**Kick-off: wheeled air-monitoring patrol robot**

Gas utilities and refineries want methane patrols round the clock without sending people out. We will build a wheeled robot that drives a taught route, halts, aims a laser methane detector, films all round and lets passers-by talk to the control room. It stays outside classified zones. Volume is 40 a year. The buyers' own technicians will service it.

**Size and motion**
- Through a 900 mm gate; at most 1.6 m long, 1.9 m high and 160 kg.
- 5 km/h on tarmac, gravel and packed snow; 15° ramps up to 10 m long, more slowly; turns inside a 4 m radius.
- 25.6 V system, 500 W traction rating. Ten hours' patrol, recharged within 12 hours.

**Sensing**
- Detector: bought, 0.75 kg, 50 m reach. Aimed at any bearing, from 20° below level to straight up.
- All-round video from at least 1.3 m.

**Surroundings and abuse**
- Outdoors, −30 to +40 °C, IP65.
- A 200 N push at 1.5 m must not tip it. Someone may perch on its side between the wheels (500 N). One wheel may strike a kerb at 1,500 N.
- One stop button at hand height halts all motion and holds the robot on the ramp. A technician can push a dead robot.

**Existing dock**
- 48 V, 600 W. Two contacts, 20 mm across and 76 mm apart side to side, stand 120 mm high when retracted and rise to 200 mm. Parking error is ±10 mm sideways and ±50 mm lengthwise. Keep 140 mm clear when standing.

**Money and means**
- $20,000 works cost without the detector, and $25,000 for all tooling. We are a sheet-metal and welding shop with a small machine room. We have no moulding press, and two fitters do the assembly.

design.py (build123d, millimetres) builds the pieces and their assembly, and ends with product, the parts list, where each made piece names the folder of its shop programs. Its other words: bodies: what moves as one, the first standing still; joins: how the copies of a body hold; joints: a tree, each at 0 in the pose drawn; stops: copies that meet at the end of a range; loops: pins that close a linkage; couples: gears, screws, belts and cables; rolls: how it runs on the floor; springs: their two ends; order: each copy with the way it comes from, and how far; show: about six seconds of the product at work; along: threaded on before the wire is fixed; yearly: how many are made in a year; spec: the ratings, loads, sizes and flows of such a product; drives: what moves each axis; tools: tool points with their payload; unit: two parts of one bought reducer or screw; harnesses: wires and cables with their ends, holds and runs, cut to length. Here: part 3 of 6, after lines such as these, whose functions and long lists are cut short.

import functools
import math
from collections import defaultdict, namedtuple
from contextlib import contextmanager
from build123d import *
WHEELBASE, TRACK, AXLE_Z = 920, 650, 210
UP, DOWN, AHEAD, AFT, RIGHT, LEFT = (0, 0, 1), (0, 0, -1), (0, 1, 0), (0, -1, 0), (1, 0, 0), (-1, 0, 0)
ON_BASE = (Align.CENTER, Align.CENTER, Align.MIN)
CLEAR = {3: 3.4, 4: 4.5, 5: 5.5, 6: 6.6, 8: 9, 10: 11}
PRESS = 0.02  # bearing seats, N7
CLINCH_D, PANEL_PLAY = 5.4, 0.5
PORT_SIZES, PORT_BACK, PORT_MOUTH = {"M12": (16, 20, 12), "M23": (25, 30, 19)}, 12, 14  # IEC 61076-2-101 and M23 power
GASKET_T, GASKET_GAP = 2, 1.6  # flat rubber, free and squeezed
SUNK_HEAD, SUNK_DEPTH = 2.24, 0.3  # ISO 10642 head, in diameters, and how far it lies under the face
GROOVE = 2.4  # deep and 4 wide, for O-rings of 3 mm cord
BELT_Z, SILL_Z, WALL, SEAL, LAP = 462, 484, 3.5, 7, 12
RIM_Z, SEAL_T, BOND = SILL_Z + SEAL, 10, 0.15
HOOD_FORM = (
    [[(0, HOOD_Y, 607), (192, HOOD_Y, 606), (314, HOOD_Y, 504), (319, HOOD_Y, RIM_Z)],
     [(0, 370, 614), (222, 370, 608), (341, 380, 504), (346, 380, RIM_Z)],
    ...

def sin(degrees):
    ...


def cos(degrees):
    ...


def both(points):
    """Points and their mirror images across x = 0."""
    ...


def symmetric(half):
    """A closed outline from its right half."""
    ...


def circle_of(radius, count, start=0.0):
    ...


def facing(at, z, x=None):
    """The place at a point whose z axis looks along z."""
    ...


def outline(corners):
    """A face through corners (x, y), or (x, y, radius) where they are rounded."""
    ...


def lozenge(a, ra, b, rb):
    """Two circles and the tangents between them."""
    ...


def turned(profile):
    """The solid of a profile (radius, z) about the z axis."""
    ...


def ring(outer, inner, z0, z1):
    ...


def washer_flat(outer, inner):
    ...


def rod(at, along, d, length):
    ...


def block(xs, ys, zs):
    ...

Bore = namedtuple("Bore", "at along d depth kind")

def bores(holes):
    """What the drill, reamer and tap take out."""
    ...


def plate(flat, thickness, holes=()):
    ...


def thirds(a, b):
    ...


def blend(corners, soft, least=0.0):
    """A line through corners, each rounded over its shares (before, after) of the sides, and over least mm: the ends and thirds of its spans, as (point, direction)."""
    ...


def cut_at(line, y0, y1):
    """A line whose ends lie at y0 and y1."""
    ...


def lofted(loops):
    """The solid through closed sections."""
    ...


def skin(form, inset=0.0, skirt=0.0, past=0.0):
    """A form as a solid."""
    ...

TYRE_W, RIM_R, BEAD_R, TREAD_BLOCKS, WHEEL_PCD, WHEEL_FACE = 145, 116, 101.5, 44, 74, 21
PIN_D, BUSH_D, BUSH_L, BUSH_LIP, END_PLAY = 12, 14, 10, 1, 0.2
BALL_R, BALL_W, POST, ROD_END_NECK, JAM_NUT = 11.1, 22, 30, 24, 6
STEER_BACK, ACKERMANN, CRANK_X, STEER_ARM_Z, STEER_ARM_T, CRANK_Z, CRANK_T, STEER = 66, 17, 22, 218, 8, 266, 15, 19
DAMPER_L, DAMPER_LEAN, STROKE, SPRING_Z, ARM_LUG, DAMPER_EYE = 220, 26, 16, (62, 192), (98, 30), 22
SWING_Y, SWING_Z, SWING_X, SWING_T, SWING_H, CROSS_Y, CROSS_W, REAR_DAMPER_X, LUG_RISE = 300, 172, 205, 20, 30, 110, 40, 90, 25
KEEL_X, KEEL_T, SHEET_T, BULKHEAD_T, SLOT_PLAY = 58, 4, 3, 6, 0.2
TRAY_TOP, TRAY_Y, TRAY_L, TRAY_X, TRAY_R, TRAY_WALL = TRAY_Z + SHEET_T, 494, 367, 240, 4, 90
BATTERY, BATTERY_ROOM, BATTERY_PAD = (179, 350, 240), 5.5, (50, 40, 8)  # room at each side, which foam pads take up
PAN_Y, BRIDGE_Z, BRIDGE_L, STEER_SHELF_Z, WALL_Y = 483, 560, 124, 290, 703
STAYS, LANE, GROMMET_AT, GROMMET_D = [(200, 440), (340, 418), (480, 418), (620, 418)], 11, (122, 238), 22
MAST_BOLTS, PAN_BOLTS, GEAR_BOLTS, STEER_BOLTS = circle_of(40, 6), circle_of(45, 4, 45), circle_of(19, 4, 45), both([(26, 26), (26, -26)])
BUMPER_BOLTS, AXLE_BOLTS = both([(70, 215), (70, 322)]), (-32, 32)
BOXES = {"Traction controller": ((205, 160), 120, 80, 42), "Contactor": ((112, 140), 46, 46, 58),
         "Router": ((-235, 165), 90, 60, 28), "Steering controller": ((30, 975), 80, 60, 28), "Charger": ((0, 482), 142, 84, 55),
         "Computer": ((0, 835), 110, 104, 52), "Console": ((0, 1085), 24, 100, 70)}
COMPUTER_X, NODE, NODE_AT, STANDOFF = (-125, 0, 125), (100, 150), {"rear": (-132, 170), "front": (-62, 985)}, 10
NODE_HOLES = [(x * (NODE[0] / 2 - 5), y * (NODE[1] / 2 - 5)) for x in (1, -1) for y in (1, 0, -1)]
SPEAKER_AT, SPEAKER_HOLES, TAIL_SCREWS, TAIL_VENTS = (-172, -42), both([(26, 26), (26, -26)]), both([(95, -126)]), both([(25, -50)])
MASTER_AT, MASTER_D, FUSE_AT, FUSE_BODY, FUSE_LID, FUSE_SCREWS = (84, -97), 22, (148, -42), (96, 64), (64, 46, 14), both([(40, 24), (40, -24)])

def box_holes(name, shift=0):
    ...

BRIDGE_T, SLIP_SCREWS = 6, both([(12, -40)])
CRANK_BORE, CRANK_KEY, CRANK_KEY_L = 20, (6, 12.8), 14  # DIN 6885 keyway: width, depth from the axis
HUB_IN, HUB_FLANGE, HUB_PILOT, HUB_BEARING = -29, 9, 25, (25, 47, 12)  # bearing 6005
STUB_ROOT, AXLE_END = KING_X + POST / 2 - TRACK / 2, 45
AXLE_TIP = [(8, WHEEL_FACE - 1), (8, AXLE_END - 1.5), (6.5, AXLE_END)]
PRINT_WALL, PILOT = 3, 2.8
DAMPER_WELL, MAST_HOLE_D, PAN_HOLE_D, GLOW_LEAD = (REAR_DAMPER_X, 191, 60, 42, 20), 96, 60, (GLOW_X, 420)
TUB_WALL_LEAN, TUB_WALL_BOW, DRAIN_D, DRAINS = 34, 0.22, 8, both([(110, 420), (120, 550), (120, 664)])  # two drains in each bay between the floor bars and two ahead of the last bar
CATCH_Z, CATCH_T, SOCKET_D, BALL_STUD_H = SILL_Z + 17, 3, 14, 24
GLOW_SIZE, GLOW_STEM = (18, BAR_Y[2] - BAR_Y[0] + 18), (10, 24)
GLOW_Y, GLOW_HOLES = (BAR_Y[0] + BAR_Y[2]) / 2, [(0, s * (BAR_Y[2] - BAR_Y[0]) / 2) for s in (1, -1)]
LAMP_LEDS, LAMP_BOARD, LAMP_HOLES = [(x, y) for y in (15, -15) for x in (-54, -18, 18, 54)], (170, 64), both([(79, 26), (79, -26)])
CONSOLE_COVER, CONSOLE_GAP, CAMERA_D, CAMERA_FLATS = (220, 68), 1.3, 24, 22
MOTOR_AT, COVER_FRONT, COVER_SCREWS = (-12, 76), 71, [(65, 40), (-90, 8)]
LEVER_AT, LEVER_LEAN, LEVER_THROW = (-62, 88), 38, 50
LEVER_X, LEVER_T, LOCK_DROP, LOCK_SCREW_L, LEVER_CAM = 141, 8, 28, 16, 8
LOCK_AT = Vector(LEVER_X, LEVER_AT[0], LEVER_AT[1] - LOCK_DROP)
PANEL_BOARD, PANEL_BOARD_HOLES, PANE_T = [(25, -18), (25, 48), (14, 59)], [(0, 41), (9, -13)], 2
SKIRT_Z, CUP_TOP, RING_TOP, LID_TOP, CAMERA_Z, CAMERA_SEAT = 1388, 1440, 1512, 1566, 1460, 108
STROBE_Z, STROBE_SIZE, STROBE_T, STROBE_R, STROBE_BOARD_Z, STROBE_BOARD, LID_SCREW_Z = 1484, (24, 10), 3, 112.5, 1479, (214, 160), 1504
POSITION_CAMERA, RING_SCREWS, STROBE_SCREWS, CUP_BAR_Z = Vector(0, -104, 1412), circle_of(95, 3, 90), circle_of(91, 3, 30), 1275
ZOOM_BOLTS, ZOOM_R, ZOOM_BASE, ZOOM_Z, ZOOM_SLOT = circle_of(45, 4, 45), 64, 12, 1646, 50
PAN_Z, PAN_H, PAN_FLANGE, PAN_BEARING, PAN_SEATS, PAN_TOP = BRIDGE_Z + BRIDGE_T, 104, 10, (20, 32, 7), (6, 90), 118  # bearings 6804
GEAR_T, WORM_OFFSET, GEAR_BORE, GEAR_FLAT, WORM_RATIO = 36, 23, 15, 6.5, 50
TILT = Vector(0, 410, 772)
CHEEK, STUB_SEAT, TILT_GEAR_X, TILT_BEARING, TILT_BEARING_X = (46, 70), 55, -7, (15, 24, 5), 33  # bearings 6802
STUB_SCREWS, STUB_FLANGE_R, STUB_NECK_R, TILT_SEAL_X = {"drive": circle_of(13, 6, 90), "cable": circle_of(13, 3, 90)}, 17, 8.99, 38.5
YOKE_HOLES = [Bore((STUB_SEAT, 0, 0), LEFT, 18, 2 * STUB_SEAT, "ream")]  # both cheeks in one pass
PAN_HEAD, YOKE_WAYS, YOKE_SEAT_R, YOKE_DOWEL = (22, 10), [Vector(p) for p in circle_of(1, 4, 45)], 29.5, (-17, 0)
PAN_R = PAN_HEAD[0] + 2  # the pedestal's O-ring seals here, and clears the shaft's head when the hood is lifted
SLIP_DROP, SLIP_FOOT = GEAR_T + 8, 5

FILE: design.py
def make_slip_ring_holder():
    """Hangs from the underside of the head bridge, at z = 0."""
    with BuildPart() as part:
        extrude(Plane.YZ * outline([(-48, 0), (-28, 0), (-28, 4 - SLIP_DROP, 3), (16, 4 - SLIP_DROP), (16, -SLIP_DROP - 3), (-33, -SLIP_DROP - 3, 5), (-33, -SLIP_FOOT, 2), (-48, -SLIP_FOOT)]), 19, both=True)
        add([rod((x, y, 0), DOWN, CLEAR[4], SLIP_FOOT) for x, y in SLIP_SCREWS] + [rod((x, 0, -30), DOWN, d, 30) for x, d in ((0, 13), (12, 2.3), (-12, 2.3))], mode=Mode.SUBTRACT)
    return part.part


def make_pedestal():
    top, bore = PAN_Z + PAN_H, PAN_R + 0.4
    with BuildPart() as part:
        add(turned([(68, 605), (68, 626, 16), (36, top + 2, 6), (bore, top + 2), (bore, top - 3), (PAN_R + GROOVE, top - 3), (PAN_R + GROOVE, top - 7), (bore, top - 7),
                    (bore, top - 9), (bore + 1, top - 10), (PAN_R + 5, top - 10), (PAN_R + 5, top - 1), (34, top - 1), (64, 625, 12), (64, 605)]))
        add(Pos(0, -PAN_Y, BOND) * skin(HOOD_FORM), mode=Mode.SUBTRACT, clean=False)
    return part.part


# The yoke and the head are drawn about the tilt axis.
YOKE_FOOT = Vector(0, PAN_Y, PAN_Z + PAN_TOP) - TILT
YOKE_DUCT = [YOKE_FOOT + Vector(0, 0, -2), YOKE_FOOT + Vector(2, -4, 6), Vector(22, 57, -78), Vector(47, 52, -63), Vector(57, 38, -34), Vector(61, 8, -8)]
CHEEK_PLUG = (51, 6)


def make_yoke():
    inner, outer = CHEEK
    with BuildPart() as part:
        with BuildPart() as fork:
            extrude(Plane.XZ.offset(-90) * outline([(outer - 2, 0), (inner, 0), (inner, -69, 26), (-inner, -69, 26), (-inner, 0), (2 - outer, 0), (2 - outer, YOKE_FOOT.Z, 50), (outer - 2, YOKE_FOOT.Z, 50)]), 120)
            extrude(Plane.YZ * outline([(41, -90), (74, -90), (68, -50, 60), (52, 0), (-10, 0), (40, -54, 24)]), outer, both=True, mode=Mode.INTERSECT)
            fillet([e for e in fork.edges() if e.center().Z < -1 and (e @ 0 - e @ 1).length - abs((e @ 0 - e @ 1).Y) > 1e-3 and (abs((e @ 0 - e @ 1).Z) > 1e-3 or e.center().Z < -68)], 3)
        for side in (1, -1):
            with BuildPart() as cheek:
                extrude(Plane.YZ.offset(side * inner) * lozenge((0, 0), 25, CHEEK_PLUG, 15), side * (outer - inner))
                fillet(cheek.faces().sort_by(Axis.X)[-1 if side > 0 else 0].edges(), 5)
        add(Pos(YOKE_FOOT) * turned([(0, 0), (PAN_HEAD[0] + 0.1, 0), (PAN_HEAD[0] + 0.1, -10), (PAN_HEAD[0] + 1, -11), (35, -11), (31, 6, 4), (0, 6)]))
        add(Pos(YOKE_FOOT + Vector(1, -5, 0)) * turned([(0, 4), (12, 4), (11, 14, 7), (0, 14)]))
        for side, kind in ((1, "cable"), (-1, "drive")):
            seat = facing((side * STUB_SEAT, 0, 0), (-side, 0, 0), UP)
            add(seat * rod((0, 0, 0), DOWN, 2 * STUB_FLANGE_R + 1, 20), mode=Mode.SUBTRACT)
            add([seat * rod((x, y, 0), UP, 2.3, 12) for x, y in STUB_SCREWS[kind]], mode=Mode.SUBTRACT)
            add(rod((side * outer, *CHEEK_PLUG), (-side, 0, 0), 8.2, 10), mode=Mode.SUBTRACT)
        add(bores(YOKE_HOLES), mode=Mode.SUBTRACT)
        for way in YOKE_WAYS:
            seat = YOKE_FOOT + way * YOKE_SEAT_R - Vector(0, 0, PAN_HEAD[1] / 2)
            add([rod(seat, -way, CLEAR[4], 10), rod(seat, way, 8.2, 10)], mode=Mode.SUBTRACT)
        add(rod(YOKE_FOOT + Vector(YOKE_DOWEL), UP, 4.1, 4), mode=Mode.SUBTRACT)
        with BuildLine() as duct:
            Spline(*YOKE_DUCT)
        with BuildSketch(Plane(duct.line @ 0, z_dir=duct.line % 0)):
            Circle(5)
        sweep(path=duct.line, mode=Mode.SUBTRACT)
    return part.part


def make_trunnion_cap():
    return turned([(0, 4), (15, 3.5, 6), (20, 1), (20, 0), (17.35, 0), (17.35, -3.5), (16.9, -4), (15.4, -4), (15.4, 1), (0, 2)])


# Both tilt bearings and their seals sit in one bore through a one-piece carrier, which is screwed into the head's base
CARRIER_X, CARRIER_Y, CARRIER_R, CARRIER_BOSS_R, GEAR_FOOT = (26, 32, 42), (34, 64), 16, 15, 27  # x: between the arms, over them, over the bosses
CARRIER_BORE, SNAP_RING, SNAP_GROOVE_W = TILT_BEARING[1] - PRESS, (24.8, 21.3, 1), 1.1  # bore snap ring SB 24
CARRIER_SCREWS, TILT_GEAR_SCREWS, TORQUE_ARM_SCREWS, TORQUE_ARM_T = both([(20, 40), (20, 57)]), (-14, 14), (42, 54), 0.5
TILT_CARRIER_HOLES = [Bore((x, y, -GEAR_FOOT), UP, 4, 9, "blind") for x, y in CARRIER_SCREWS + [(TILT_GEAR_X, y) for y in TORQUE_ARM_SCREWS]]


def tilt_carrier_side():
    back, front = CARRIER_Y
    top, heel = Vector(front, -13), Vector(back, -GEAR_FOOT)
    above, below = (p.normalized().rotate(Axis.Z, s * math.degrees(math.acos(CARRIER_R / p.length))) * CARRIER_R for p, s in ((top, 1), (heel, -1)))
    with BuildSketch() as sketch:
        with BuildLine():
            Polyline(below, heel, (front, -GEAR_FOOT), top, above)
            ThreePointArc(above, (-CARRIER_R, 0), below)
        make_face()
    return sketch.sketch


def make_tilt_carrier():
    inner, outer, end = CARRIER_X
    seat, groove, wall = CARRIER_BORE / 2, SNAP_RING[0] / 2, TILT_BEARING_X - SNAP_GROOVE_W
    half_bore = turned([(0, 0), (seat, 0), (seat, wall), (groove, wall), (groove, TILT_BEARING_X), (seat, TILT_BEARING_X), (seat, end - 0.5), (seat + 0.5, end), (0, end)])
    with BuildPart() as part:
        extrude(Plane.YZ * tilt_carrier_side(), outer, both=True)
        add(block((-inner, inner), (-2 * CARRIER_R, CARRIER_Y[0]), (-2 * GEAR_FOOT, GEAR_FOOT)), mode=Mode.SUBTRACT)
        add([rod((s * outer, 0, 0), (s, 0, 0), 2 * CARRIER_BOSS_R, end - outer) for s in (1, -1)])
        add([facing((0, 0, 0), way) * half_bore for way in (RIGHT, LEFT)] + bores(TILT_CARRIER_HOLES), mode=Mode.SUBTRACT)
    return part.part


def torque_arm_flat():
    """The tilt gearbox rides on its trunnion. This leaf keeps it from turning and gives across the axis, so it is no third bearing."""
    holes = (*TILT_GEAR_SCREWS, *TORQUE_ARM_SCREWS)
    with BuildSketch() as sketch:
        with Locations((0, (holes[0] + holes[-1]) / 2)):
            SlotCenterToCenter(holes[-1] - holes[0], 12, rotation=90)
        with Locations([(0, y) for y in holes]):
            Circle(CLEAR[4] / 2, mode=Mode.SUBTRACT)
    return sketch.sketch


def make_torque_arm():
    return plate(torque_arm_flat(), TORQUE_ARM_T)


def make_snap_ring():
    outer, inner, thickness = SNAP_RING
    with BuildPart() as part:
        add(ring(outer, inner, -thickness, 0))
        add(block((0, outer), (-2, 2), (-thickness, 0)), mode=Mode.SUBTRACT)
    return part.part


# y, half width, bottom, top, corner radius
HEAD_ROWS = [(-78, 36, -32, 32, 17), (-25, 41, -37, 42, 21), (85, 44, -38, 78, 28), (160, 105, -38, 142, 84), (250, 108, -38, 140, 84), (282, 78, -20, 116, 64)]
HEAD_SOFT = [(0.5, 0.75), (0.25, 0.45), (0.55, 0.55), (0.45, 0.6)]
DETECTOR_Z, DETECTOR_FOOT, DETECTOR_Y, DETECTOR_SCREWS = 52, 56, (150, 268), (175, 240)
HEAD_SCREWS, TAIL_WINDOW, LASER_WINDOW_D, HEAD_VENT = both([(28, -52), (42, 102), (76, 205)]), (62, 52, 13), 96, (0, 200, -38)


def head_body(inset):
    lines = []
    for k, (sx, sz) in enumerate(((1, 1), (-1, 1), (-1, -1), (1, -1))):
        for a in range(90 * k, 90 * k + 91, 30):
            column = [Vector(sx * (half - r) + r * cos(a), y, (high - r if sz > 0 else low + r) + r * sin(a)) for y, half, low, high, r in HEAD_ROWS]
            line = [p - u.cross(Vector(-sin(a), 0, cos(a))).normalized() * inset for p, u in blend(column, HEAD_SOFT)]
            lines.append(cut_at(line, column[0].Y + 1.3 * inset, column[-1].Y - 1.3 * inset))
    return lofted([[p for k in range(0, 16, 4) for p in (*loop[k:k + 4], *thirds(loop[k + 3], loop[(k + 4) % 16]))] for loop in zip(*lines)])


@functools.cache
def head_shell():
    """Both halves, before they are parted at the tilt axis."""
    with BuildPart() as room:
        add(head_body(WALL))
        pads = [rod((s * (CARRIER_X[1] + 1), 0, 0), (s, 0, 0), 2 * CARRIER_BOSS_R + 8, 20) for s in (1, -1)]
        pads += [block((x - 5 * math.copysign(1, x), x * 1.5), (y - 5, y + 5), (-50, 12)) for x, y in HEAD_SCREWS]  # each screw stands in a closed well
        pads += [block((s * 14, s * 45), CARRIER_Y, (-50, -GEAR_FOOT)) for s in (1, -1)] + [rod((0, y, DETECTOR_Z - DETECTOR_FOOT), DOWN, 16, 60) for y in DETECTOR_SCREWS]
        add(pads, mode=Mode.SUBTRACT, clean=False)
    cuts = [rod((s * 30, 0, 0), (s, 0, 0), 2 * CARRIER_BOSS_R + 0.8, 30) for s in (1, -1)]  # the carrier's bosses are bedded in sealant
    cuts.append(rod(Vector(HEAD_VENT) + Vector(DOWN), UP, 8.2, WALL + 2))
    cuts += [Pos(x, y) * turned([(0, 11), (PILOT / 2, 11), (PILOT / 2, 0.5), (2, 0.5), (2, -3), (3.7, -3), (3.7, -50), (0, -50)]) for x, y in HEAD_SCREWS]
    for at in [(x, y, -GEAR_FOOT) for x, y in CARRIER_SCREWS] + [(0, y, DETECTOR_Z - DETECTOR_FOOT) for y in DETECTOR_SCREWS]:
        cuts.append(Pos(at) * turned([(0, 1), (CLEAR[4] / 2, 1), (CLEAR[4] / 2, -5), (4.2, -5), (4.2, -60), (0, -60)]))
    tail, front = Plane.XZ.offset(-HEAD_ROWS[0][0]), facing((0, HEAD_ROWS[-1][0], DETECTOR_Z), AFT)
    cuts += [tail * Pos(0, 0, -deep) * plate(head_tail_window_flat(play), deep + 1) for play, deep in ((0.1, 2), (-4, 8))]
    cuts.append(front * turned([(0, -1), (LASER_WINDOW_D / 2 + 1, -1), (LASER_WINDOW_D / 2 + 1, 2), (LASER_WINDOW_D / 2 - 5, 2), (LASER_WINDOW_D / 2 - 5, 8), (0, 8)]))
    with BuildPart() as part:
        add(head_body(0))
        add([room.part, *cuts], mode=Mode.SUBTRACT, clean=False)
    return part.part


def head_half(keep):
    with BuildPart() as part:
        add(head_shell())
        split(bisect_by=Plane.XY, keep=keep)
    return part.part


def make_head_base():
    return head_half(Keep.BOTTOM)


def make_head_cover():
    return head_half(Keep.TOP)


def head_tail_window_flat(play=0.0):
    with BuildSketch() as sketch:
        RectangleRounded(TAIL_WINDOW[0] + 2 * play, TAIL_WINDOW[1] + 2 * play, TAIL_WINDOW[2] + play)
    return sketch.sketch


def make_head_tail_window():
    return plate(head_tail_window_flat(), PANE_T)


# ---------------------------------------------------------------- bare boards
BOARD_T, PANEL_NETS = 1.6, ("+5V", "GND", "DATA", "LATCH", "CLOCK", "GND")
# The node boards' connectors, from J1 on: family, place, turn and nets.
NODE_PLUGS = {"battery": ("Mini-Fit", 8, 61, 0, ("BAT", "GND")), "key": ("JST VH", 27, 61, 0, ("BAT", "+24V")), "trunk": ("Mini-Fit", 37, 41, 0, ("+24V", "GND", "CANH", "CANL")),
              **{f"bus {k}": ("Micro-Fit", -37, y, 0, (f"BUS{k}", "GND", "CANH", "CANL")) for k, y in enumerate((47, 30, 13, -15, -32), 1)},
              "end panel": ("Micro-Fit", -12, -65, 0, (*(net for k in range(1, 5) for net in ("+5V", "GND", f"ECHO{k}")), "LAMPS", "END")),
              "mast": ("Micro-Fit", -22, 64, 0, ("ZOOM", "GND", "CANH", "CANL", "MAST", "STROBE", "MAST", "BUTTON", "MAST", "STOP", *PANEL_NETS)),
              "lamps": ("JST XH", 39, 19, 90, ("LAMPS", "GLOW", "LAMPS", "GLOW")), "contactor": ("JST XH", 39, -20, 90, ("STOP", "COIL"))}


def board(shape, holes):
    with BuildPart() as part:
        with BuildSketch():
            add(shape)
            with Locations(holes):
                Circle(1.6, mode=Mode.SUBTRACT)
        extrude(amount=BOARD_T)
    return part.part


def make_node_board():
    return board(Rectangle(*NODE), NODE_HOLES)


def make_lamp_board():
    return board(Rectangle(*LAMP_BOARD), LAMP_HOLES)


def make_panel_board():
    return board(outline(symmetric(PANEL_BOARD)), PANEL_BOARD_HOLES)


def make_strobe_board():
    with BuildPart() as part:
        add(ring(*STROBE_BOARD, 0, BOARD_T))
        with Locations(STROBE_SCREWS):
            Hole(1.6)
    return part.part


# ---------------------------------------------------------------- bought parts
BUS = "Micro-Fit 2x2"  # 24 V, ground and CAN
CAP_HEAD = {3: 5.5, 4: 7, 5: 8.5, 6: 10, 8: 13, 10: 16}
BUTTON_HEAD = {4: 7.6, 5: 9.5, 6: 10.5, 8: 14}
FLATS = {5: 8, 6: 10, 8: 13, 10: 16, 12: 18, 16: 24}
NUT_HEIGHT = {"ISO7040 M6": (5.2, 7), "ISO7040 M10": (8.4, 11.4), "ISO7040 M16": (14.8, 19.6), "ISO4035 M12": (6, 6), "ISO7040 M5": (4.7, 6.2)}
WASHERS = {"ISO7089 M16": (30, 17, 3), "ISO7089 M10": (20, 10.5, 2), "ISO7093 M6": (18, 6.4, 1.6), "ISO7093 M8": (24, 8.4, 2), "ISO7089 M12": (24, 13, 2.5), "DIN137 M8": (16, 8.4, 0.5)}


def make_standard(name):
    """A screw, nut, washer, dowel, O-ring or threaded rod, by its name."""
    kind, size = name.split()
    d, *rest = (float(v) for v in size.lstrip("M").split("x"))
    if name in WASHERS:
        return ring(*WASHERS[name][:2], 0, WASHERS[name][2])
    if kind == "CLINCH":
        return turned([(d / 2, -0.9), (CLINCH_D / 2, -0.9), (CLINCH_D / 2, 0), (3.95, 0), (3.95, 2), (d / 2, 2)])
    if kind == "ISO2338":
        return turned([(0, 0), (0.4 * d, 0), (d / 2, 0.1 * d), (d / 2, rest[0] - 0.1 * d), (0.4 * d, rest[0]), (0, rest[0])])
    if kind == "ORING":
        with BuildPart() as part:
            Torus((d + rest[0]) / 2, rest[0] / 2)
        return part.part
    with BuildPart() as part:
        if name in NUT_HEIGHT or kind == "ISO4017":
            with BuildSketch():
                RegularPolygon(FLATS[d] / 2, 6, major_radius=False)
            extrude(amount=NUT_HEIGHT[name][0] if name in NUT_HEIGHT else {8: 5.3, 10: 6.4}[d])
        if name in NUT_HEIGHT:
            Cylinder(0.45 * FLATS[d], NUT_HEIGHT[name][1], align=ON_BASE)
            Hole(d / 2)
        else:
            add(turned([(0, 0), (d / 2, 0), (d / 2, 0.5 - rest[0]), (d / 2 - 0.5, -rest[0]), (0, -rest[0])]))
        if kind == "ISO10642":
            add(turned([(0, 0), (SUNK_HEAD * d / 2, 0), (0, -SUNK_HEAD * d / 2)]))
            with BuildSketch():
                RegularPolygon(0.35 * d, 6)
            extrude(amount=-0.4 * d, mode=Mode.SUBTRACT)
        if kind in ("ISO4762", "ISO7380", "TAPPING"):
            r, high = (CAP_HEAD[d] / 2, d) if kind == "ISO4762" else (BUTTON_HEAD[d] / 2, 0.55 * d) if kind == "ISO7380" else (0.945 * d, 0.83 * d)
            add(turned([(0, 0), (r, 0), *([(r, 0.9 * high), (0.9 * r, high)] if kind == "ISO4762" else [(r, 0.3 * high), (0.8 * r, 0.7 * high), (0.5 * r, high)]), (0, high)]))
            with BuildSketch(Plane.XY.offset(high)):
                RegularPolygon(d * (0.45 if kind == "ISO4762" else 0.35), 6)
            extrude(amount=-0.55 * high, mode=Mode.SUBTRACT)
    return part.part


def make_shoulder_screw(length):
    """ISO 7379, 12 mm shoulder and M10 thread."""
    with BuildPart() as part:
        add(turned([(0, 9), (8.4, 9), (9, 8.4), (9, 0), (5.98, 0), (5.98, -length), (5, -length), (5, -length - 15), (4, -length - 16), (0, -length - 16)]))
        with BuildSketch(Plane.XY.offset(9)):
            RegularPolygon(3, 6, major_radius=False)
        extrude(amount=-5, mode=Mode.SUBTRACT)
    return part.part


def make_shelf_stud():
    """DIN 923, M5."""
    with BuildPart() as part:
        add(turned([(0, -7), (2.5, -7), (2.5, 0), (3.5, 0), (3.5, SHEET_T + 0.1), (5.5, SHEET_T + 0.1), (5.5, SHEET_T + 2.8), (0, SHEET_T + 2.8)]))
        add(block((-6, 6), (-0.6, 0.6), (SHEET_T + 1.5, SHEET_T + 3)), mode=Mode.SUBTRACT)
    return part.part


def make_clinch_stud():
    return turned([(0, 0.2), (3.25, 0.2), (3.25, 0), (2.5, 0), (2.5, -14.5), (2, -15), (0, -15)])


def make_ball_stud():
    with BuildPart() as part:
        add(turned([(0, -11), (2.5, -11), (2.5, 0), (7.5, 0), (7.5, 2), (3, 2), (3, BALL_STUD_H), (0, BALL_STUD_H)]))
        with BuildSketch():
            RegularPolygon(5, 6, major_radius=False)
        extrude(amount=9)
        with Locations((0, 0, BALL_STUD_H)):
            Sphere(5)
    return part.part


def make_ball_socket():
    seat, ball = SOCKET_D / 2, SILL_Z + BALL_STUD_H - CATCH_Z
    return turned([(7, -2.5), (10, -2.5), (10, 0), (seat, 0), (seat, CATCH_T), (9, CATCH_T), (7, ball + 4), (4.8, ball + 4), (4.8, ball - 1), (3.3, ball - 3.5)])

def make_bearing_ring(size, inner):
    bore, outside, width = size
    split_at = bore + 0.32 * (outside - bore)
    return ring(split_at, bore, 0, width) if inner else ring(outside, split_at + 0.5, 0, width)


def make_flanged_bush():
    return turned([(6.03, BUSH_LIP), (10, BUSH_LIP), (10, 0), (BUSH_D / 2, 0), (BUSH_D / 2, BUSH_LIP - BUSH_L), (6.03, BUSH_LIP - BUSH_L)])


def make_tyre():
    half = TYRE_W / 2
    side = [(BEAD_R, 50), (RIM_R + 0.2, 50), (RIM_R + 3, 57), (140, half, 35), (168, half, 35), (183, 62), (199, 45.5), (204, 9)]
    inside = [(BEAD_R, 42), (150, half - 8), (180, 54), (193, 40)]
    with BuildPart() as knob:
        with BuildSketch(Plane.XY.offset(-10)):
            Polygon((-12, 0), (-6, -8), (6, -8), (12, 0), (6, 8), (-6, 8), align=None)
        extrude(amount=10)
    with BuildPart() as part:
        add(turned([*side, *((p[0], -p[1], *p[2:]) for p in side[::-1] + inside), (198, 0), *inside[::-1]]))
        rows = [(0, AXLE_Z - 0.1, 0), (18, 208.6, 7), (36, 205.6, 11), (54, 198.5, 38)]  # across, radius, lean
        add([Rot(0, 0, 360 / TREAD_BLOCKS * (k + row % 2 / 2)) * facing((r, 0, s * z), (cos(lean), 0, s * sin(lean)), AHEAD) * knob.part
             for row, (z, r, lean) in enumerate(rows) for s in ((1, -1) if z else (1,)) for k in range(TREAD_BLOCKS)], clean=False)
    return part.part


def make_wheel():
    with BuildPart() as part:
        lip = [(BEAD_R, 50), (RIM_R, 50), (RIM_R, 55, 2), (104, 55, 3), (97, 46)]
        add(turned([*lip, *((p[0], -p[1], *p[2:]) for p in lip[::-1])]))
        add(turned([(25, WHEEL_FACE), (47, WHEEL_FACE), (47, 35), (27, 35), (25, 52, 5), (0, 53), (0, 49), (21, 48), (22, 27), (25, 27)]))
        with BuildPart(mode=Mode.PRIVATE) as spoke:
            extrude(Plane.XZ * outline([(44, 23), (99, 32), (99, 46), (70, 44, 60), (47, 35), (44, 35)]), 13, both=True)
            with BuildSketch(Plane.XY.offset(38)):
                with Locations((73, 0)):
                    SlotOverall(38, 9)
            extrude(amount=10, mode=Mode.SUBTRACT)
        with PolarLocations(0, 5):
            add(spoke.part)
        add([rod((x, y, WHEEL_FACE), UP, CLEAR[8], 20) for x, y in circle_of(WHEEL_PCD / 2, 5)], mode=Mode.SUBTRACT)
    return part.part


ROD_END_L = 50


def make_rod_end():
    with BuildPart() as part:
        Cylinder(16, 10)
        add(rod((-15, 0, 0), LEFT, 12, ROD_END_L - 15))
        Sphere(BALL_R + 0.03, mode=Mode.SUBTRACT)
    return part.part


def make_rod_end_ball():
    with BuildPart() as part:
        Sphere(BALL_R)
        Cylinder(6.5, BALL_W)
        Hole(5.05)
    return part.part


PISTON_Z = 100
DAMPER_FORK = 22  # takes a lug of plate as it is rolled and coated


def make_damper_body():
    """Along z from its lower pin, which lies along x."""
    with BuildPart() as part:
        extrude(Plane.YZ * outline(symmetric([(12, -12, 11), (12, 27)])), 14.9, both=True)
        add(block((-DAMPER_FORK / 2, DAMPER_FORK / 2), (-15, 15), (-15, 20)), mode=Mode.SUBTRACT)
        add(rod((-20, 0, 0), RIGHT, PIN_D, 40), mode=Mode.SUBTRACT)
        add(turned([(0, 26), (13, 26), (13, SPRING_Z[0] - 6), (23, SPRING_Z[0] - 6), (23, SPRING_Z[0]), (15, SPRING_Z[0]), (13, SPRING_Z[0] + 6), (13, 140), (5.05, 140),
                    (5.05, PISTON_Z + 6 + STROKE), (10.05, PISTON_Z + 6 + STROKE), (10.05, PISTON_Z - 6 - STROKE), (0, PISTON_Z - 6 - STROKE)]))
    return part.part


def make_damper_rod():
    with BuildPart() as part:
        add(turned([(0, PISTON_Z - 6), (10, PISTON_Z - 6), (10, PISTON_Z + 6), (5, PISTON_Z + 6), (5, SPRING_Z[1] - 6), (15, SPRING_Z[1] - 6), (15, SPRING_Z[1]), (23, SPRING_Z[1]),
                    (23, SPRING_Z[1] + 3), (8, SPRING_Z[1] + 5), (8, DAMPER_L - 8), (0, DAMPER_L - 8)]))
        add(rod((END_PLAY - DAMPER_EYE / 2, 0, DAMPER_L), RIGHT, 24, DAMPER_EYE - 2 * END_PLAY))
        add(rod((-20, 0, DAMPER_L), RIGHT, PIN_D + 0.05, 40), mode=Mode.SUBTRACT)
    return part.part


def make_damper_spring():
    wire, radius, coils = 5.6, 19, 10
    length = SPRING_Z[1] - SPRING_Z[0] - wire
    with BuildPart() as part:
        with BuildLine() as coil:
            for k in range(coils):
                Helix(length / coils, length / coils, radius, center=(0, 0, wire / 2 + k * length / coils))
        with BuildSketch(Plane(coil.wire() @ 0, z_dir=coil.wire() % 0)):
            Circle(wire / 2)
        sweep(path=coil.wire(), is_frenet=True)
    return part.part


AXLE_TUBE_X, GEAR_CASE_X, MOTOR_X = 275, (20, 110), (-115, -148, -168)
TRANSAXLE_HOLES = [Bore((x, COVER_FRONT - PRINT_WALL, z), AFT, 5, 12, "blind") for x, z in COVER_SCREWS] + [Bore(tuple(LOCK_AT), LEFT, 6, 12, "blind")]
LEVER = facing((GEAR_CASE_X[1], *LEVER_AT), RIGHT, (0, -sin(LEVER_LEAN), -cos(LEVER_LEAN)))


def make_transaxle():
    with BuildPart() as part:
        extrude(Plane.YZ.offset(GEAR_CASE_X[0]) * outline([(-62, -62, 61), (62, -62, 61), (58, 80, 60), (0, 168, 45), (-90, 168, 48), (-90, 70, 60)]), GEAR_CASE_X[1] - GEAR_CASE_X[0])
        add(rod((-AXLE_TUBE_X, 0, 0), RIGHT, 40, 2 * AXLE_TUBE_X))
        foot = SWING_Z + SWING_H / 2 - AXLE_Z
        for x in (SWING_X, -SWING_X):
            add(block((x - 11, x + 11), (-42, 42), (foot, foot + 10)))
            add([rod((x, y, foot), UP, CLEAR[8], 10) for y in AXLE_BOLTS], mode=Mode.SUBTRACT)
        add([rod(h.at, h.along, 12, 55) for h in TRANSAXLE_HOLES])
        add(bores(TRANSAXLE_HOLES) + [rod((s * 120, 0, 0), (s, 0, 0), 25.1, 200) for s in (1, -1)], mode=Mode.SUBTRACT)
        gate = [Vector(p).rotate(Axis.Z, -angle) for p, angle in (((0, 2), 0), ((14, 2), 0), ((15, 0), LEVER_THROW / 2), ((14, -2), LEVER_THROW), ((0, -2), LEVER_THROW))]
        add(LEVER * rod((0, 0, 0), DOWN, 10.1, 20.1), mode=Mode.SUBTRACT)
        extrude(LEVER * Pos(0, 0, -20.1) * outline([(p.X, p.Y) for p in gate]), 6.2, mode=Mode.SUBTRACT)
    return part.part


def make_freewheel_lever():
    """A security screw through its ear locks it to the gear case. With that out and the lever lifted into its second detent, motor and brake are uncoupled and the robot can be pushed."""
    reach, down = LEVER_X - GEAR_CASE_X[1], Vector(cos(LEVER_LEAN), sin(LEVER_LEAN))
    with BuildPart() as part:
        add([rod((0, 0, -20), UP, 10, reach + 21), block((0, 12), (-2, 2), (-20, -14))])
        extrude(Plane.XY.offset(reach) * lozenge((0, 0), 10, (58, 0), 7), LEVER_T)
        fillet(part.edges().group_by(Axis.Z)[-1], 2)
        extrude(Plane.XY.offset(reach) * lozenge((0, 0), 7.5, down * LOCK_DROP, 7), LEVER_T)
        add(rod(down * LOCK_DROP + Vector(0, 0, reach), UP, CLEAR[6], LEVER_T), mode=Mode.SUBTRACT)
        extrude(Plane.XY.offset(3) * lozenge((0, 0), 5.5, down.rotate(Axis.Z, 90) * (LEVER_CAM - 3), 3), 8)  # the switch's cam
    return part.part


SWITCH_LEAD = (7, LEVER_CAM + 15, 0)


def make_freewheel_switch():
    """On the gear case, about the lever's axis. The cam holds it closed only while the drive is engaged"""
    with BuildPart() as part:
        add([block((0, 12), (LEVER_CAM + 3, SWITCH_LEAD[1]), (-10, 10)), rod((SWITCH_LEAD[0], LEVER_CAM, 0), AHEAD, 4, 4)])
    return part.part


AXLE_KEY = (6, 36, -4)  # DIN 6885: size, length, middle


def make_half_shaft():
    with BuildPart() as part:
        add(turned([(0, 120.2 - TRACK / 2), (12.5, 120.2 - TRACK / 2), (12.5, HUB_IN), (9.995, HUB_IN), (9.995, WHEEL_FACE - 1.5), (9.5, WHEEL_FACE - 1), *AXLE_TIP, (0, AXLE_END)]))
        add(facing((6.5, 0, AXLE_KEY[2]), RIGHT, UP) * make_key(*AXLE_KEY[:2]), mode=Mode.SUBTRACT)
    return part.part


def make_key(size, length):
    with BuildPart() as part:
        with BuildSketch():
            SlotOverall(length, size)
        extrude(amount=size)
    return part.part


def can(d, length, edge=3):
    return turned([(0, 0), (d / 2, 0), (d / 2, length - edge), (d / 2 - edge, length), (0, length)])


STEER_MOTOR_HOLES = [Bore((x, y, 0), UP, 6, 14, "blind") for x, y in STEER_BOLTS]
STEER_SHAFT_END, STEER_WHEEL_Z = CRANK_Z + 0.5 - STEER_SHELF_Z - KEEL_T, (19, 31)
STEER_SHAFT_HOLES = [Bore((0, 0, STEER_SHAFT_END), UP, 8, 20, "blind")]


def make_steering_gearmotor():
    with BuildPart() as part:
        with BuildSketch():
            RectangleRounded(76, 76, 12)
        extrude(amount=58)
        add(rod((24, 30, 31), AHEAD, 58, 115))  # motor
        add(rod((0, 0, 58), UP, 36, 14))  # the absolute sensor reads the output shaft, so a slip loses no angle
        add(bores(STEER_MOTOR_HOLES) + [rod((0, 0, 0), UP, 24.1, 50), rod((0, 0, STEER_WHEEL_Z[0] - 6), UP, 58, 28)], mode=Mode.SUBTRACT)
    return part.part


def make_steering_gear():
    return ring(56, 30, *STEER_WHEEL_Z)


def make_steering_clutch():
    """Its hub is fast on the output shaft; a nut and disc spring clamp the last gear against the hub's lined flange."""
    low, high = STEER_WHEEL_Z
    return turned([(12, low - 5), (26, low - 5), (26, low), (15, low), (15, high + 2), (23, high), (26, high), (26, high + 2), (18, high + 4), (21, high + 4), (21, high + 9), (12, high + 9)])


def make_steering_shaft():
    shoulder = STEER_SHAFT_END - 0.5 + CRANK_T
    with BuildPart() as part:
        add(turned([(0, STEER_SHAFT_END), (9.99, STEER_SHAFT_END), (9.99, shoulder), (12, shoulder), (12, 49.8), (0, 49.8)]))
        add(bores(STEER_SHAFT_HOLES), mode=Mode.SUBTRACT)
        add(block((6.5, 10), (-CRANK_KEY[0] / 2, CRANK_KEY[0] / 2), (STEER_SHAFT_END, shoulder - CRANK_T + CRANK_KEY_L)), mode=Mode.SUBTRACT)
    return part.part


def make_crank_key():
    with BuildPart() as part:
        Box(CRANK_KEY_L, CRANK_KEY[0], CRANK_KEY[0], align=ON_BASE)
    return part.part


# The worm gearmotor of the head's two axes: output along z, worm along y.
WORM_CASE_HOLES = [Bore((x, y, GEAR_T / 2), DOWN, 3, 7, "blind") for x, y in GEAR_BOLTS] + [Bore((-GEAR_FOOT, y, 0), RIGHT, 4, 6.5, "blind") for y in TILT_GEAR_SCREWS]
STEPPER_Y = (34, 100)
STEPPER_SOCKET = (BUS, (0, 0, STEPPER_Y[1]), UP)


def make_worm_case():
    with BuildPart() as part:
        Cylinder(24, GEAR_T)
        add([rod((WORM_OFFSET, -18, 0), AHEAD, 20, 50), block((-GEAR_FOOT, 0), (-20, 20), (-8, 8)), block((WORM_OFFSET - 17.5, WORM_OFFSET + 17.5), (STEPPER_Y[0] - 4, STEPPER_Y[0]), (-17.5, 17.5))])
        add(make_output_encoder(), mode=Mode.SUBTRACT)
        Cylinder(18, 10.4, mode=Mode.SUBTRACT)
        Cylinder(15, 23, mode=Mode.SUBTRACT)
        Cylinder(10.05, GEAR_T, mode=Mode.SUBTRACT)
        add([*bores(WORM_CASE_HOLES), rod((WORM_OFFSET, -14, 0), AHEAD, 11.1, 50)], mode=Mode.SUBTRACT)
    return part.part


def make_output_encoder():
    """Reads the hub's absolute angle for the motor's driver, so the axis needs no homing, even after the clutch has slipped."""
    return ring(48, 20.1, -GEAR_T / 2, 5 - GEAR_T / 2)


def make_worm_wheel():
    return ring(34.6, 20, -5, 5)


def make_clutch_hub():
    """The wheel is held by friction between the hub's flange and a disc spring under a nut, and slips when a hand forces the head."""
    with BuildPart() as part:
        Cylinder(10, GEAR_T)
        add([ring(29, 18, -8, -5), turned([(9, 7), (13, 5), (14.5, 5), (14.5, 6), (11, 8), (13, 8), (13, 11), (9, 11)])])
        with BuildSketch():
            Circle(GEAR_BORE / 2)
            split(bisect_by=Plane.YZ.offset(GEAR_FLAT + 0.02), keep=Keep.BOTTOM)
        extrude(amount=GEAR_T, both=True, mode=Mode.SUBTRACT)
    return part.part


def make_worm_rotor():
    """Worm, motor shaft and rotor, along z."""
    return turned([(0, -13.8), (5.5, -13.8), (5.5, 14), (2.5, 14), (2.5, 42), (9, 42), (9, 76), (0, 76)])


def make_stepper():
    with BuildPart() as part:
        with BuildSketch(Plane.XY.offset(STEPPER_Y[0])) as body:
            Rectangle(35, 35)  # NEMA 14
            chamfer(body.vertices(), 4)
        extrude(amount=STEPPER_Y[1] - STEPPER_Y[0])
        add([rod((0, 0, 30), UP, 5.1, 12), rod((0, 0, 41.8), UP, 18.4, 34.4), mouth(*STEPPER_SOCKET)], mode=Mode.SUBTRACT)
    return part.part


def make_slip_ring():
    with BuildPart() as part:
        add(turned([(4.05, 0), (16, 0), (16, -2), (6.3, -2), (6.3, -20), (0, -20), (0, -15), (4.05, -15)]))
        with Locations((12, 0), (-12, 0)):
            Hole(1.6)
    return part.part


def make_slip_ring_rotor():
    return turned([(0, -14.8), (4, -14.8), (4, 2), (2.6, 2), (2.6, 19), (0, 19)])


# Round units that are held in a wall by a ring nut: thread, length behind the face, bezel across and high.
# The panel gasket that is sold with each is drawn as part of its bezel
BARRELS = {"Camera": (CAMERA_D, 26, 31, 3), "Sonar": (18, 22, 23, 3), "Microphone": (18, 16, 23, 3), "Stop button": (22, 34, 40, 12), "Key switch": (19, 26, 32, 7)}


def make_barrel(name):
    d, length, bezel, high = BARRELS[name]
    with BuildPart() as part:
        add(turned([(0, -length), (d / 2, -length), (d / 2, 0), (bezel / 2, 0), (bezel / 2, high, high / 2), (bezel / 4, high), (bezel / 4 - 1, high - 1.5), (0, high - 0.5)]))
        if name == "Camera":
            add(mouth("SMA", (0, 0, -length), DOWN), mode=Mode.SUBTRACT)
            add([block((s * CAMERA_FLATS / 2, s * d), (-d, d), (-length, 0)) for s in (1, -1)], mode=Mode.SUBTRACT)
        if name == "Key switch":
            add(block((-1, 1), (-5, 5), (0, high)), mode=Mode.SUBTRACT)
    return part.part


def make_ring_nut(d, height=4):
    with BuildPart() as part:
        with BuildSketch():
            RegularPolygon(d / 2 + 2, 6, major_radius=False)
            Circle(d / 2, mode=Mode.SUBTRACT)
        extrude(amount=height)
    return part.part


ANTENNA_STUD, ANTENNA_FOOT_R = 24, 14


def make_antenna():
    return turned([(0, -ANTENNA_STUD), (6, -ANTENNA_STUD), (6, 0), (ANTENNA_FOOT_R, 0), (ANTENNA_FOOT_R, 10, 3), (7.5, 26, 10), (7, 80, 5), (0, 80)])


def antenna_seal_flat():
    """Squeezed between foot and deck. It grips the stud, and shears as the deck moves with heat"""
    return washer_flat(2 * ANTENNA_FOOT_R, 11.8)


def make_antenna_seal():
    return plate(antenna_seal_flat(), GASKET_T)


def make_lamp(width, height, radius, rim):
    """A sealed lamp: its lens stands on z = 0, its body reaches through the wall."""
    with BuildPart() as part:
        with BuildSketch():
            RectangleRounded(width, height, radius)
        extrude(amount=2)
        with BuildSketch():
            RectangleRounded(width - 2 * rim, height - 2 * rim, radius - rim)
        extrude(amount=-10)
    return part.part


GLOW_SOCKET = ("M8 3", (0, GLOW_LEAD[1] - GLOW_Y, -GLOW_STEM[1]), DOWN)
GLOW_PINS = {"LAMPS": 1, "GLOW": 3}  # IEC 61076-2-104, 3-pole: 1 is plus, 3 is minus, 4 is spare


def make_ground_light():
    """Its sealed socket stands on a stem, well above the tub's floor."""
    with BuildPart() as part:
        with BuildSketch():
            RectangleRounded(*GLOW_SIZE, 4)
        extrude(amount=8)
        with Locations(GLOW_HOLES):
            Hole(CLEAR[5] / 2)
        add(rod(GLOW_SOCKET[1], UP, *GLOW_STEM))
        add(rod(GLOW_SOCKET[1], UP, 8, 7), mode=Mode.SUBTRACT)
    return part.part


BATTERY_POLES, POLE_Z = [(0, 85), (0, -85)], TRAY_TOP + BATTERY[2] + 3
BATTERY_HOLES = [Bore((x, y, BATTERY[2] + 3), DOWN, 8, 15, "blind") for x, y in BATTERY_POLES]
BATTERY_SOCKET = (BUS, (0, -160, BATTERY[2]), UP)
FUSE_BAR_T, POLE_FUSE_HOLES = 3, [Bore((38, 0, 20), DOWN, 8, 13, "blind")]


def make_battery():
    with BuildPart() as part:
        Box(*BATTERY, align=ON_BASE)
        fillet(part.edges(), 5)
        add([rod(h.at, DOWN, 20, 3) for h in BATTERY_HOLES])
        add([*bores(BATTERY_HOLES), mouth(*BATTERY_SOCKET)], mode=Mode.SUBTRACT)
    return part.part


def make_pole_fuse():
    x, _, top = POLE_FUSE_HOLES[0].at
    with BuildPart() as part:
        add([block((-10, x), (-10, 10), (0, FUSE_BAR_T)), block((x - 12, x + 12), (-12, 12), (-2, top))])
        add([*bores(POLE_FUSE_HOLES), rod((0, 0, 0), UP, 8.4, FUSE_BAR_T)], mode=Mode.SUBTRACT)
    return part.part


def make_pole_cap():
    """Grips the head of a terminal's bolt; the lead leaves along x."""
    with BuildPart() as part:
        add(turned([(0, 12), (12, 12, 3), (12, 0.5), (9.5, 0.5), (9.5, 3), (7.3, 3), (7.3, 6), (0, 6)]))
        add(block((0, 13), (-6, 6), (0, 10)), mode=Mode.SUBTRACT)
    return part.part


# M5 studs on top of the power units, the height of their seats, and the boxes' sockets (plug, mouth, way out), from the middles of their feet.
FUSE_H, MASTER_H = 24, 32
STUDS = {"Traction controller": {"B+": (-26, 46), "B-": (-26, -42)}, "Contactor": {"A1": (0, -12), "A2": (0, 12)}, "Master switch": {"in": (-10, 0), "out": (10, 0)},
         "Fuse block": {"in+": (14, -22), "in-": (-36, -8), "out+": (-30, 20), "out-": (30, 20)}}
STUD_Z = {"Fuse block": FUSE_H + 2, "Master switch": MASTER_H + 2} | {name: BOXES[name][3] + 2 for name in STUDS if name in BOXES}
SOCKETS = {"Traction controller": {"motor": ("MR60", (-40, 27, 20), LEFT), "feedback": ("Micro-Fit 2x5", (10, 25, 42), UP), "bus": (BUS, (10, -25, 42), UP), "outlet": ("XT30", (-18, 60, 18), AHEAD)},
           "Fuse block": {"node": ("Mini-Fit 2x1", (-10, 2, FUSE_H), UP), "charger": ("XT90", (12, 2, FUSE_H), UP)},
           "Router": {**{f"aerial {k}": ("SMA", (18, 14 * k - 44, 28), UP) for k in range(1, 5)}, "bus": (BUS, (14, 32, 28), UP), "LAN": ("RJ45", (-8, 45, 15), AHEAD)},
           "Steering controller": {"supply": ("XT30", (16, -30, 28), UP), "motor": ("Micro-Fit 2x3", (-14, -20, 28), UP), "bus": (BUS, (-14, 20, 28), UP)},
           "Charger": {"in": ("XT60", (0, 58, 55), UP), "out": ("XT90", (26, -58, 55), UP), "bus": (BUS, (-26, -58, 55), UP)},
           "Computer": {**{f"video {k}": ("SMA", (12 * k - 54, -55, 40), AFT) for k in range(1, 9)}, "LAN 1": ("RJ45", (-24, -55, 18), AFT), "audio": ("Micro-Fit 2x3", (-6, -55, 16), AFT),
                        "LAN 2": ("RJ45", (-36, 43, 52), UP), "LAN 3": ("RJ45", (36, 43, 52), UP), "bus": (BUS, (0, 43, 52), UP)},
           "Console": {"bus": (BUS, (-30, 0, 70), UP)}}
MOUTHS = {"MR60": (19, 8), "XT90": (21, 10), "XT60": (15.5, 8.2), "XT30": (10.2, 5.2), BUS: (6.9, 6.9), "Micro-Fit 2x3": (9.9, 6.9), "Micro-Fit 2x5": (15.9, 6.9),
          "Mini-Fit 2x1": (9.6, 5.4), "RJ45": (13.5, 13), "SMA": (8, 8)}


def mouth(plug, at, out):
    width, height, depth = *(size + 0.4 for size in MOUTHS[plug]), 2.5  # only the mouth of each socket
    return facing(at, out) * (rod((0, 0, 0), DOWN, width, depth) if plug == "SMA" else block((-width / 2, width / 2), (-height / 2, height / 2), (-depth, 0)))


def terminals(name):
    return [rod((*at, STUD_Z[name] - 2), UP, d, height) for at in STUDS[name].values() for d, height in ((12, 2), (5, 12))]


FUSE_BLOCK_HOLES, FUSE_LID_DROP = [Bore((x, y, 0), UP, 4, 8, "blind") for x, y in FUSE_SCREWS], 6


def fuse_latches():
    side = FUSE_LID[1] / 2 - 2
    return [Solid.extrude((Plane.YZ.offset(-8) * outline([(s * side, -9), (s * (side + 0.6), -9), (s * side, -12)])).face(), (16, 0, 0)) for s in (1, -1)]


def make_fuse_block():
    """Its terminals are inside the body; the fuses stand in a well that opens outward."""
    width, length, depth = FUSE_LID
    with BuildPart() as part:
        with BuildSketch():
            RectangleRounded(*FUSE_BODY, 6)
        extrude(amount=FUSE_H)
        with BuildSketch():
            RectangleRounded(width - 4, length - 4, 4)
            RectangleRounded(width - 8, length - 8, 2, mode=Mode.SUBTRACT)
            with GridLocations(16, 0, 3, 1):
                Rectangle(6, 20)
        extrude(amount=2 - FUSE_LID_DROP - depth)
        add(terminals("Fuse block") + fuse_latches())
        add(bores(FUSE_BLOCK_HOLES) + [mouth(*socket) for socket in SOCKETS["Fuse block"].values()], mode=Mode.SUBTRACT)
    return part.part


def make_fuse_lid():
    width, length, depth = FUSE_LID
    with BuildPart() as part:
        for inset, mode in ((0, Mode.ADD), (2, Mode.SUBTRACT)):
            with BuildSketch(Plane.XY.offset(-FUSE_LID_DROP)):
                RectangleRounded(width - 2 * inset, length - 2 * inset, 6 - inset)
            extrude(amount=inset - depth, mode=mode)
        add(fuse_latches(), mode=Mode.SUBTRACT)
    return part.part


def make_master_switch():
    with BuildPart() as part:
        add([can(40, MASTER_H), rod((0, 0, 0), DOWN, MASTER_D, 14), block((0, MASTER_D / 2 + 1.7), (-1.5, 1.5), (-2.5, 0)), *terminals("Master switch")])
        add([rod((0, 0, 0), DOWN, 10.1, 14), rod((0, 0, -4.4), DOWN, 16.5, 3.2), block((-1.7, 1.7), (-7.8, 7.8), (-14, -6))], mode=Mode.SUBTRACT)  # the knob's bayonet
    return part.part


def make_master_knob():
    """A quarter turn opens the switch; the knob then pulls out, which locks it off."""
    with BuildPart() as part:
        add([rod((0, 0, 0), DOWN, 10, 15), rod((-7.5, 0, -6), RIGHT, 3, 15), rod((0, 0, -14), DOWN, 20, 4)])
        with BuildSketch(Plane.XY.offset(-16)):
            SlotOverall(19, 6)
        extrude(amount=-18)
    return part.part


def make_box(name):
    (cx, cy), length, width, height = BOXES[name]
    with BuildPart() as part:
        with BuildSketch():
            RectangleRounded(width + 24 * (name == "Console"), length + 24 * (name != "Console"), 4)
            with Locations(sorted(set(both([(x - cx, y - cy) for x, y in box_holes(name)])))):
                Circle(CLEAR[4] / 2, mode=Mode.SUBTRACT)
        extrude(amount=3)
        with BuildSketch():
            RectangleRounded(width, length, 4)
        extrude(amount=height)
        if name in STUDS:
            add(terminals(name))
        for socket in SOCKETS.get(name, {}).values():
            add(mouth(*socket), mode=Mode.SUBTRACT)
        if name in ("Computer", "Charger"):
            with BuildSketch(Plane.XY.offset(height)):  # cooling fins
                with Locations([(9 * k, 0) for k in range(-4, 5)]):
                    Rectangle(5, length - 50)
            extrude(amount=-10, mode=Mode.SUBTRACT)
    return part.part


def make_speaker():
    with BuildPart() as part:
        with BuildSketch():
            RectangleRounded(64, 64, 6)
            with Locations(SPEAKER_HOLES):
                Circle(CLEAR[4] / 2, mode=Mode.SUBTRACT)
        extrude(amount=3)
        add(turned([(0, 3), (28, 3), (18, 16), (18, 28), (0, 28)]))
        add(turned([(0, 0), (25, 0), (8, 10), (0, 8)]), mode=Mode.SUBTRACT)
    return part.part


def make_grommet():
    seat = GROMMET_D / 2
    return turned([(7, -SHEET_T - 3), (seat - 1, -SHEET_T - 3), (seat + 1, -SHEET_T), (seat, -SHEET_T), (seat, 0), (seat + 3, 0), (seat + 3, 2), (7, 2)])


def make_port(kind):
    """A panel socket that is put in from behind; z = 0 is the face of its flange."""
    d, flats, bore = PORT_SIZES[kind]
    with BuildPart() as part:
        with BuildSketch():
            RegularPolygon(flats / 2, 6, major_radius=False)
        extrude(amount=-4)
        add(turned([(0, -PORT_BACK), (d / 2 - 1, -PORT_BACK), (d / 2 - 1, -1), (d / 2, -1), (d / 2, PORT_MOUTH - 0.5), (d / 2 - 0.5, PORT_MOUTH), (bore / 2, PORT_MOUTH), (bore / 2, 2), (0, 2)]))
        add(rod((0, 0, 0), UP, bore - 4, PORT_MOUTH - 1))  # contact insert
    return part.part


def make_plug(d, length, head, high):
    """A lens or vent with a domed head."""
    return turned([(0, -length), (d / 2, -length), (d / 2, 0), (head / 2, 0), (head / 2, high / 2), (head / 4, high), (0, high)])


def make_drain_valve():
    """A duckbill. Its flange is bonded under the floor, and its spigot ends below the floor's inner face."""
    with BuildPart() as part:
        add(turned([(0, 0.5 - WALL), (DRAIN_D / 2, 0.5 - WALL), (DRAIN_D / 2, 0), (10, 0), (10, 1.5), (4.5, 1.5), (4.5, 12), (0, 12)]))
        for s in (1, -1):
            extrude(Plane.XZ * outline([(s * 5, 3), (s * 5, 13), (s * 0.6, 13)]), 6, both=True, mode=Mode.SUBTRACT)
        with BuildPart(mode=Mode.SUBTRACT):
            add(rod((0, 0, -WALL), UP, DRAIN_D - 2, 17))
            extrude(Plane.XZ * outline(symmetric([(3.5, -WALL), (3.5, 3), (0.2, 11), (0.2, 13)])), 6, both=True, mode=Mode.INTERSECT)
    return part.part


def make_tie_mount():
    """The cable runs along x."""
    with BuildPart() as part:
        Box(19, 19, 1.5, align=ON_BASE)
        Box(10, 6, 5, align=ON_BASE)
        add(block((-2.5, 2.5), (-4, 4), (1.5, 3.5)), mode=Mode.SUBTRACT)
    return part.part


def make_board_spacer():
    with BuildPart() as part:
        with BuildSketch():
            RegularPolygon(2.75, 6, major_radius=False)
        extrude(amount=STANDOFF)
        add(rod((0, 0, 0), DOWN, 3, 3))
        add(rod((0, 0, 3), UP, 3, STANDOFF), mode=Mode.SUBTRACT)
    return part.part


DETECTOR_HOLES = [Bore((0, y, -DETECTOR_FOOT), UP, 4, 8, "blind") for y in DETECTOR_SCREWS]
DETECTOR_SOCKET = ("Micro-Fit 2x3", (22, DETECTOR_Y[0], -14), AFT)


def make_methane_detector():
    back, front = DETECTOR_Y
    with BuildPart() as part:
        add(facing((0, 0, 0), AHEAD) * turned([(0, back), (38, back), (45, back + 30), (45, front), (41, front), (41, front - 6), (0, front - 2)]))
        add(block((-10, 10), (DETECTOR_SCREWS[0] - 10, DETECTOR_SCREWS[1] + 10), (-DETECTOR_FOOT, -30)))
        add([*bores(DETECTOR_HOLES), mouth(*DETECTOR_SOCKET)], mode=Mode.SUBTRACT)
    return part.part


# The zoom camera is drawn about the point where its axes meet.
ZOOM_FOOT = LID_TOP - ZOOM_Z
ZOOM_HOLES = [Bore((x, y, ZOOM_FOOT), UP, 4, 7.5, "blind") for x, y in ZOOM_BOLTS]
ZOOM_SOCKETS = [(BUS, (-7, 0, ZOOM_FOOT), DOWN), ("SMA", (7, 0, ZOOM_FOOT), DOWN)]


def make_zoom_camera_base():
    with BuildPart() as part:
        add(turned([(0, ZOOM_FOOT), (ZOOM_R + 1, ZOOM_FOOT), (ZOOM_R, ZOOM_FOOT + ZOOM_BASE), (20, ZOOM_FOOT + ZOOM_BASE), (20, ZOOM_FOOT + ZOOM_BASE + 2), (0, ZOOM_FOOT + ZOOM_BASE + 2)]))
        add(bores(ZOOM_HOLES) + [mouth(*socket) for socket in ZOOM_SOCKETS], mode=Mode.SUBTRACT)
    return part.part


def zoom_drum(play):
    with BuildPart() as part:
        with BuildSketch():
            Circle(ZOOM_R - 1 + play)
            Rectangle(ZOOM_SLOT + 2 * play, ZOOM_R + 1, align=(Align.CENTER, Align.MIN), mode=Mode.INTERSECT)
            Rectangle(ZOOM_SLOT + 20 + 2 * play, 8 + play / 10, align=(Align.CENTER, Align.MIN))
        revolve(axis=Axis.X)
    return part.part


def make_zoom_camera_dome():
    low = ZOOM_FOOT + ZOOM_BASE + 0.3
    with BuildPart() as part:
        with BuildSketch(Plane.XZ):
            with BuildLine():
                Polyline((0, ZOOM_R), (0, low + 2), (20.05, low + 2), (20.05, low), (ZOOM_R, low), (ZOOM_R, 0))
                CenterArc((0, 0), ZOOM_R, 0, 90)
            make_face()
        revolve(axis=Axis.Z)
        add(zoom_drum(0.5), mode=Mode.SUBTRACT)
        with BuildSketch(Plane.XZ):
            with Locations((0, 14)):
                RectangleRounded(ZOOM_SLOT + 1.2, 120, 8)
        extrude(amount=ZOOM_R + 1, both=True, mode=Mode.SUBTRACT)
        add(ring(2 * ZOOM_R + 2, 2 * ZOOM_R - 2, low + 9, low + 10), mode=Mode.SUBTRACT)  # seam between cowl and turntable
    return part.part


def make_zoom_camera_drum():
    with BuildPart() as part:
        add(zoom_drum(0))
        add([rod((0, 0, 0), AHEAD, 34, ZOOM_R), rod((0, ZOOM_R - 5, 0), AHEAD, 39, 5)], mode=Mode.SUBTRACT)  # the lens and its sunk rim
    return part.part


def make_zoom_lens():
    with BuildPart() as part:
        add(rod((0, 0, 0), AHEAD, 34, ZOOM_R - 4))
    return part.part


# ---------------------------------------------------------------- where each copy goes, in the order of assembly
# Machine screws and ring nuts without a locknut go in with medium threadlocker.
# Sealant beads, which are not drawn, close the tail pan's sides, the cowl face's feet, the front shelf's end, the tilt carrier's bosses and the seams of tail panel, nose, pod, camera ring and head
# Caps, collar, damper boots and panel window are "glued" in a silicone that can be peeled for service
# The polymer bushes come oversize for their H7 bores and are drawn at nominal size
PLACES, BODIES, JOINS, STEPS, STANDARD = defaultdict(list), defaultdict(list), [], [[]], {}
KINDS = {"ISO4762": "Cap screw", "ISO7380": "Button screw", "ISO4017": "Hex bolt", "TAPPING": "Tapping screw", "ISO7040": "Locknut", "ISO4035": "Jam nut",
         "ISO7089": "Washer", "ISO7093": "Wide washer", "DIN137": "Wave washer", "ROD": "Threaded rod", "CLINCH": "Clinch nut", "ORING": "O-ring",
         "ISO10642": "Countersunk screw", "ISO2338": "Dowel"}
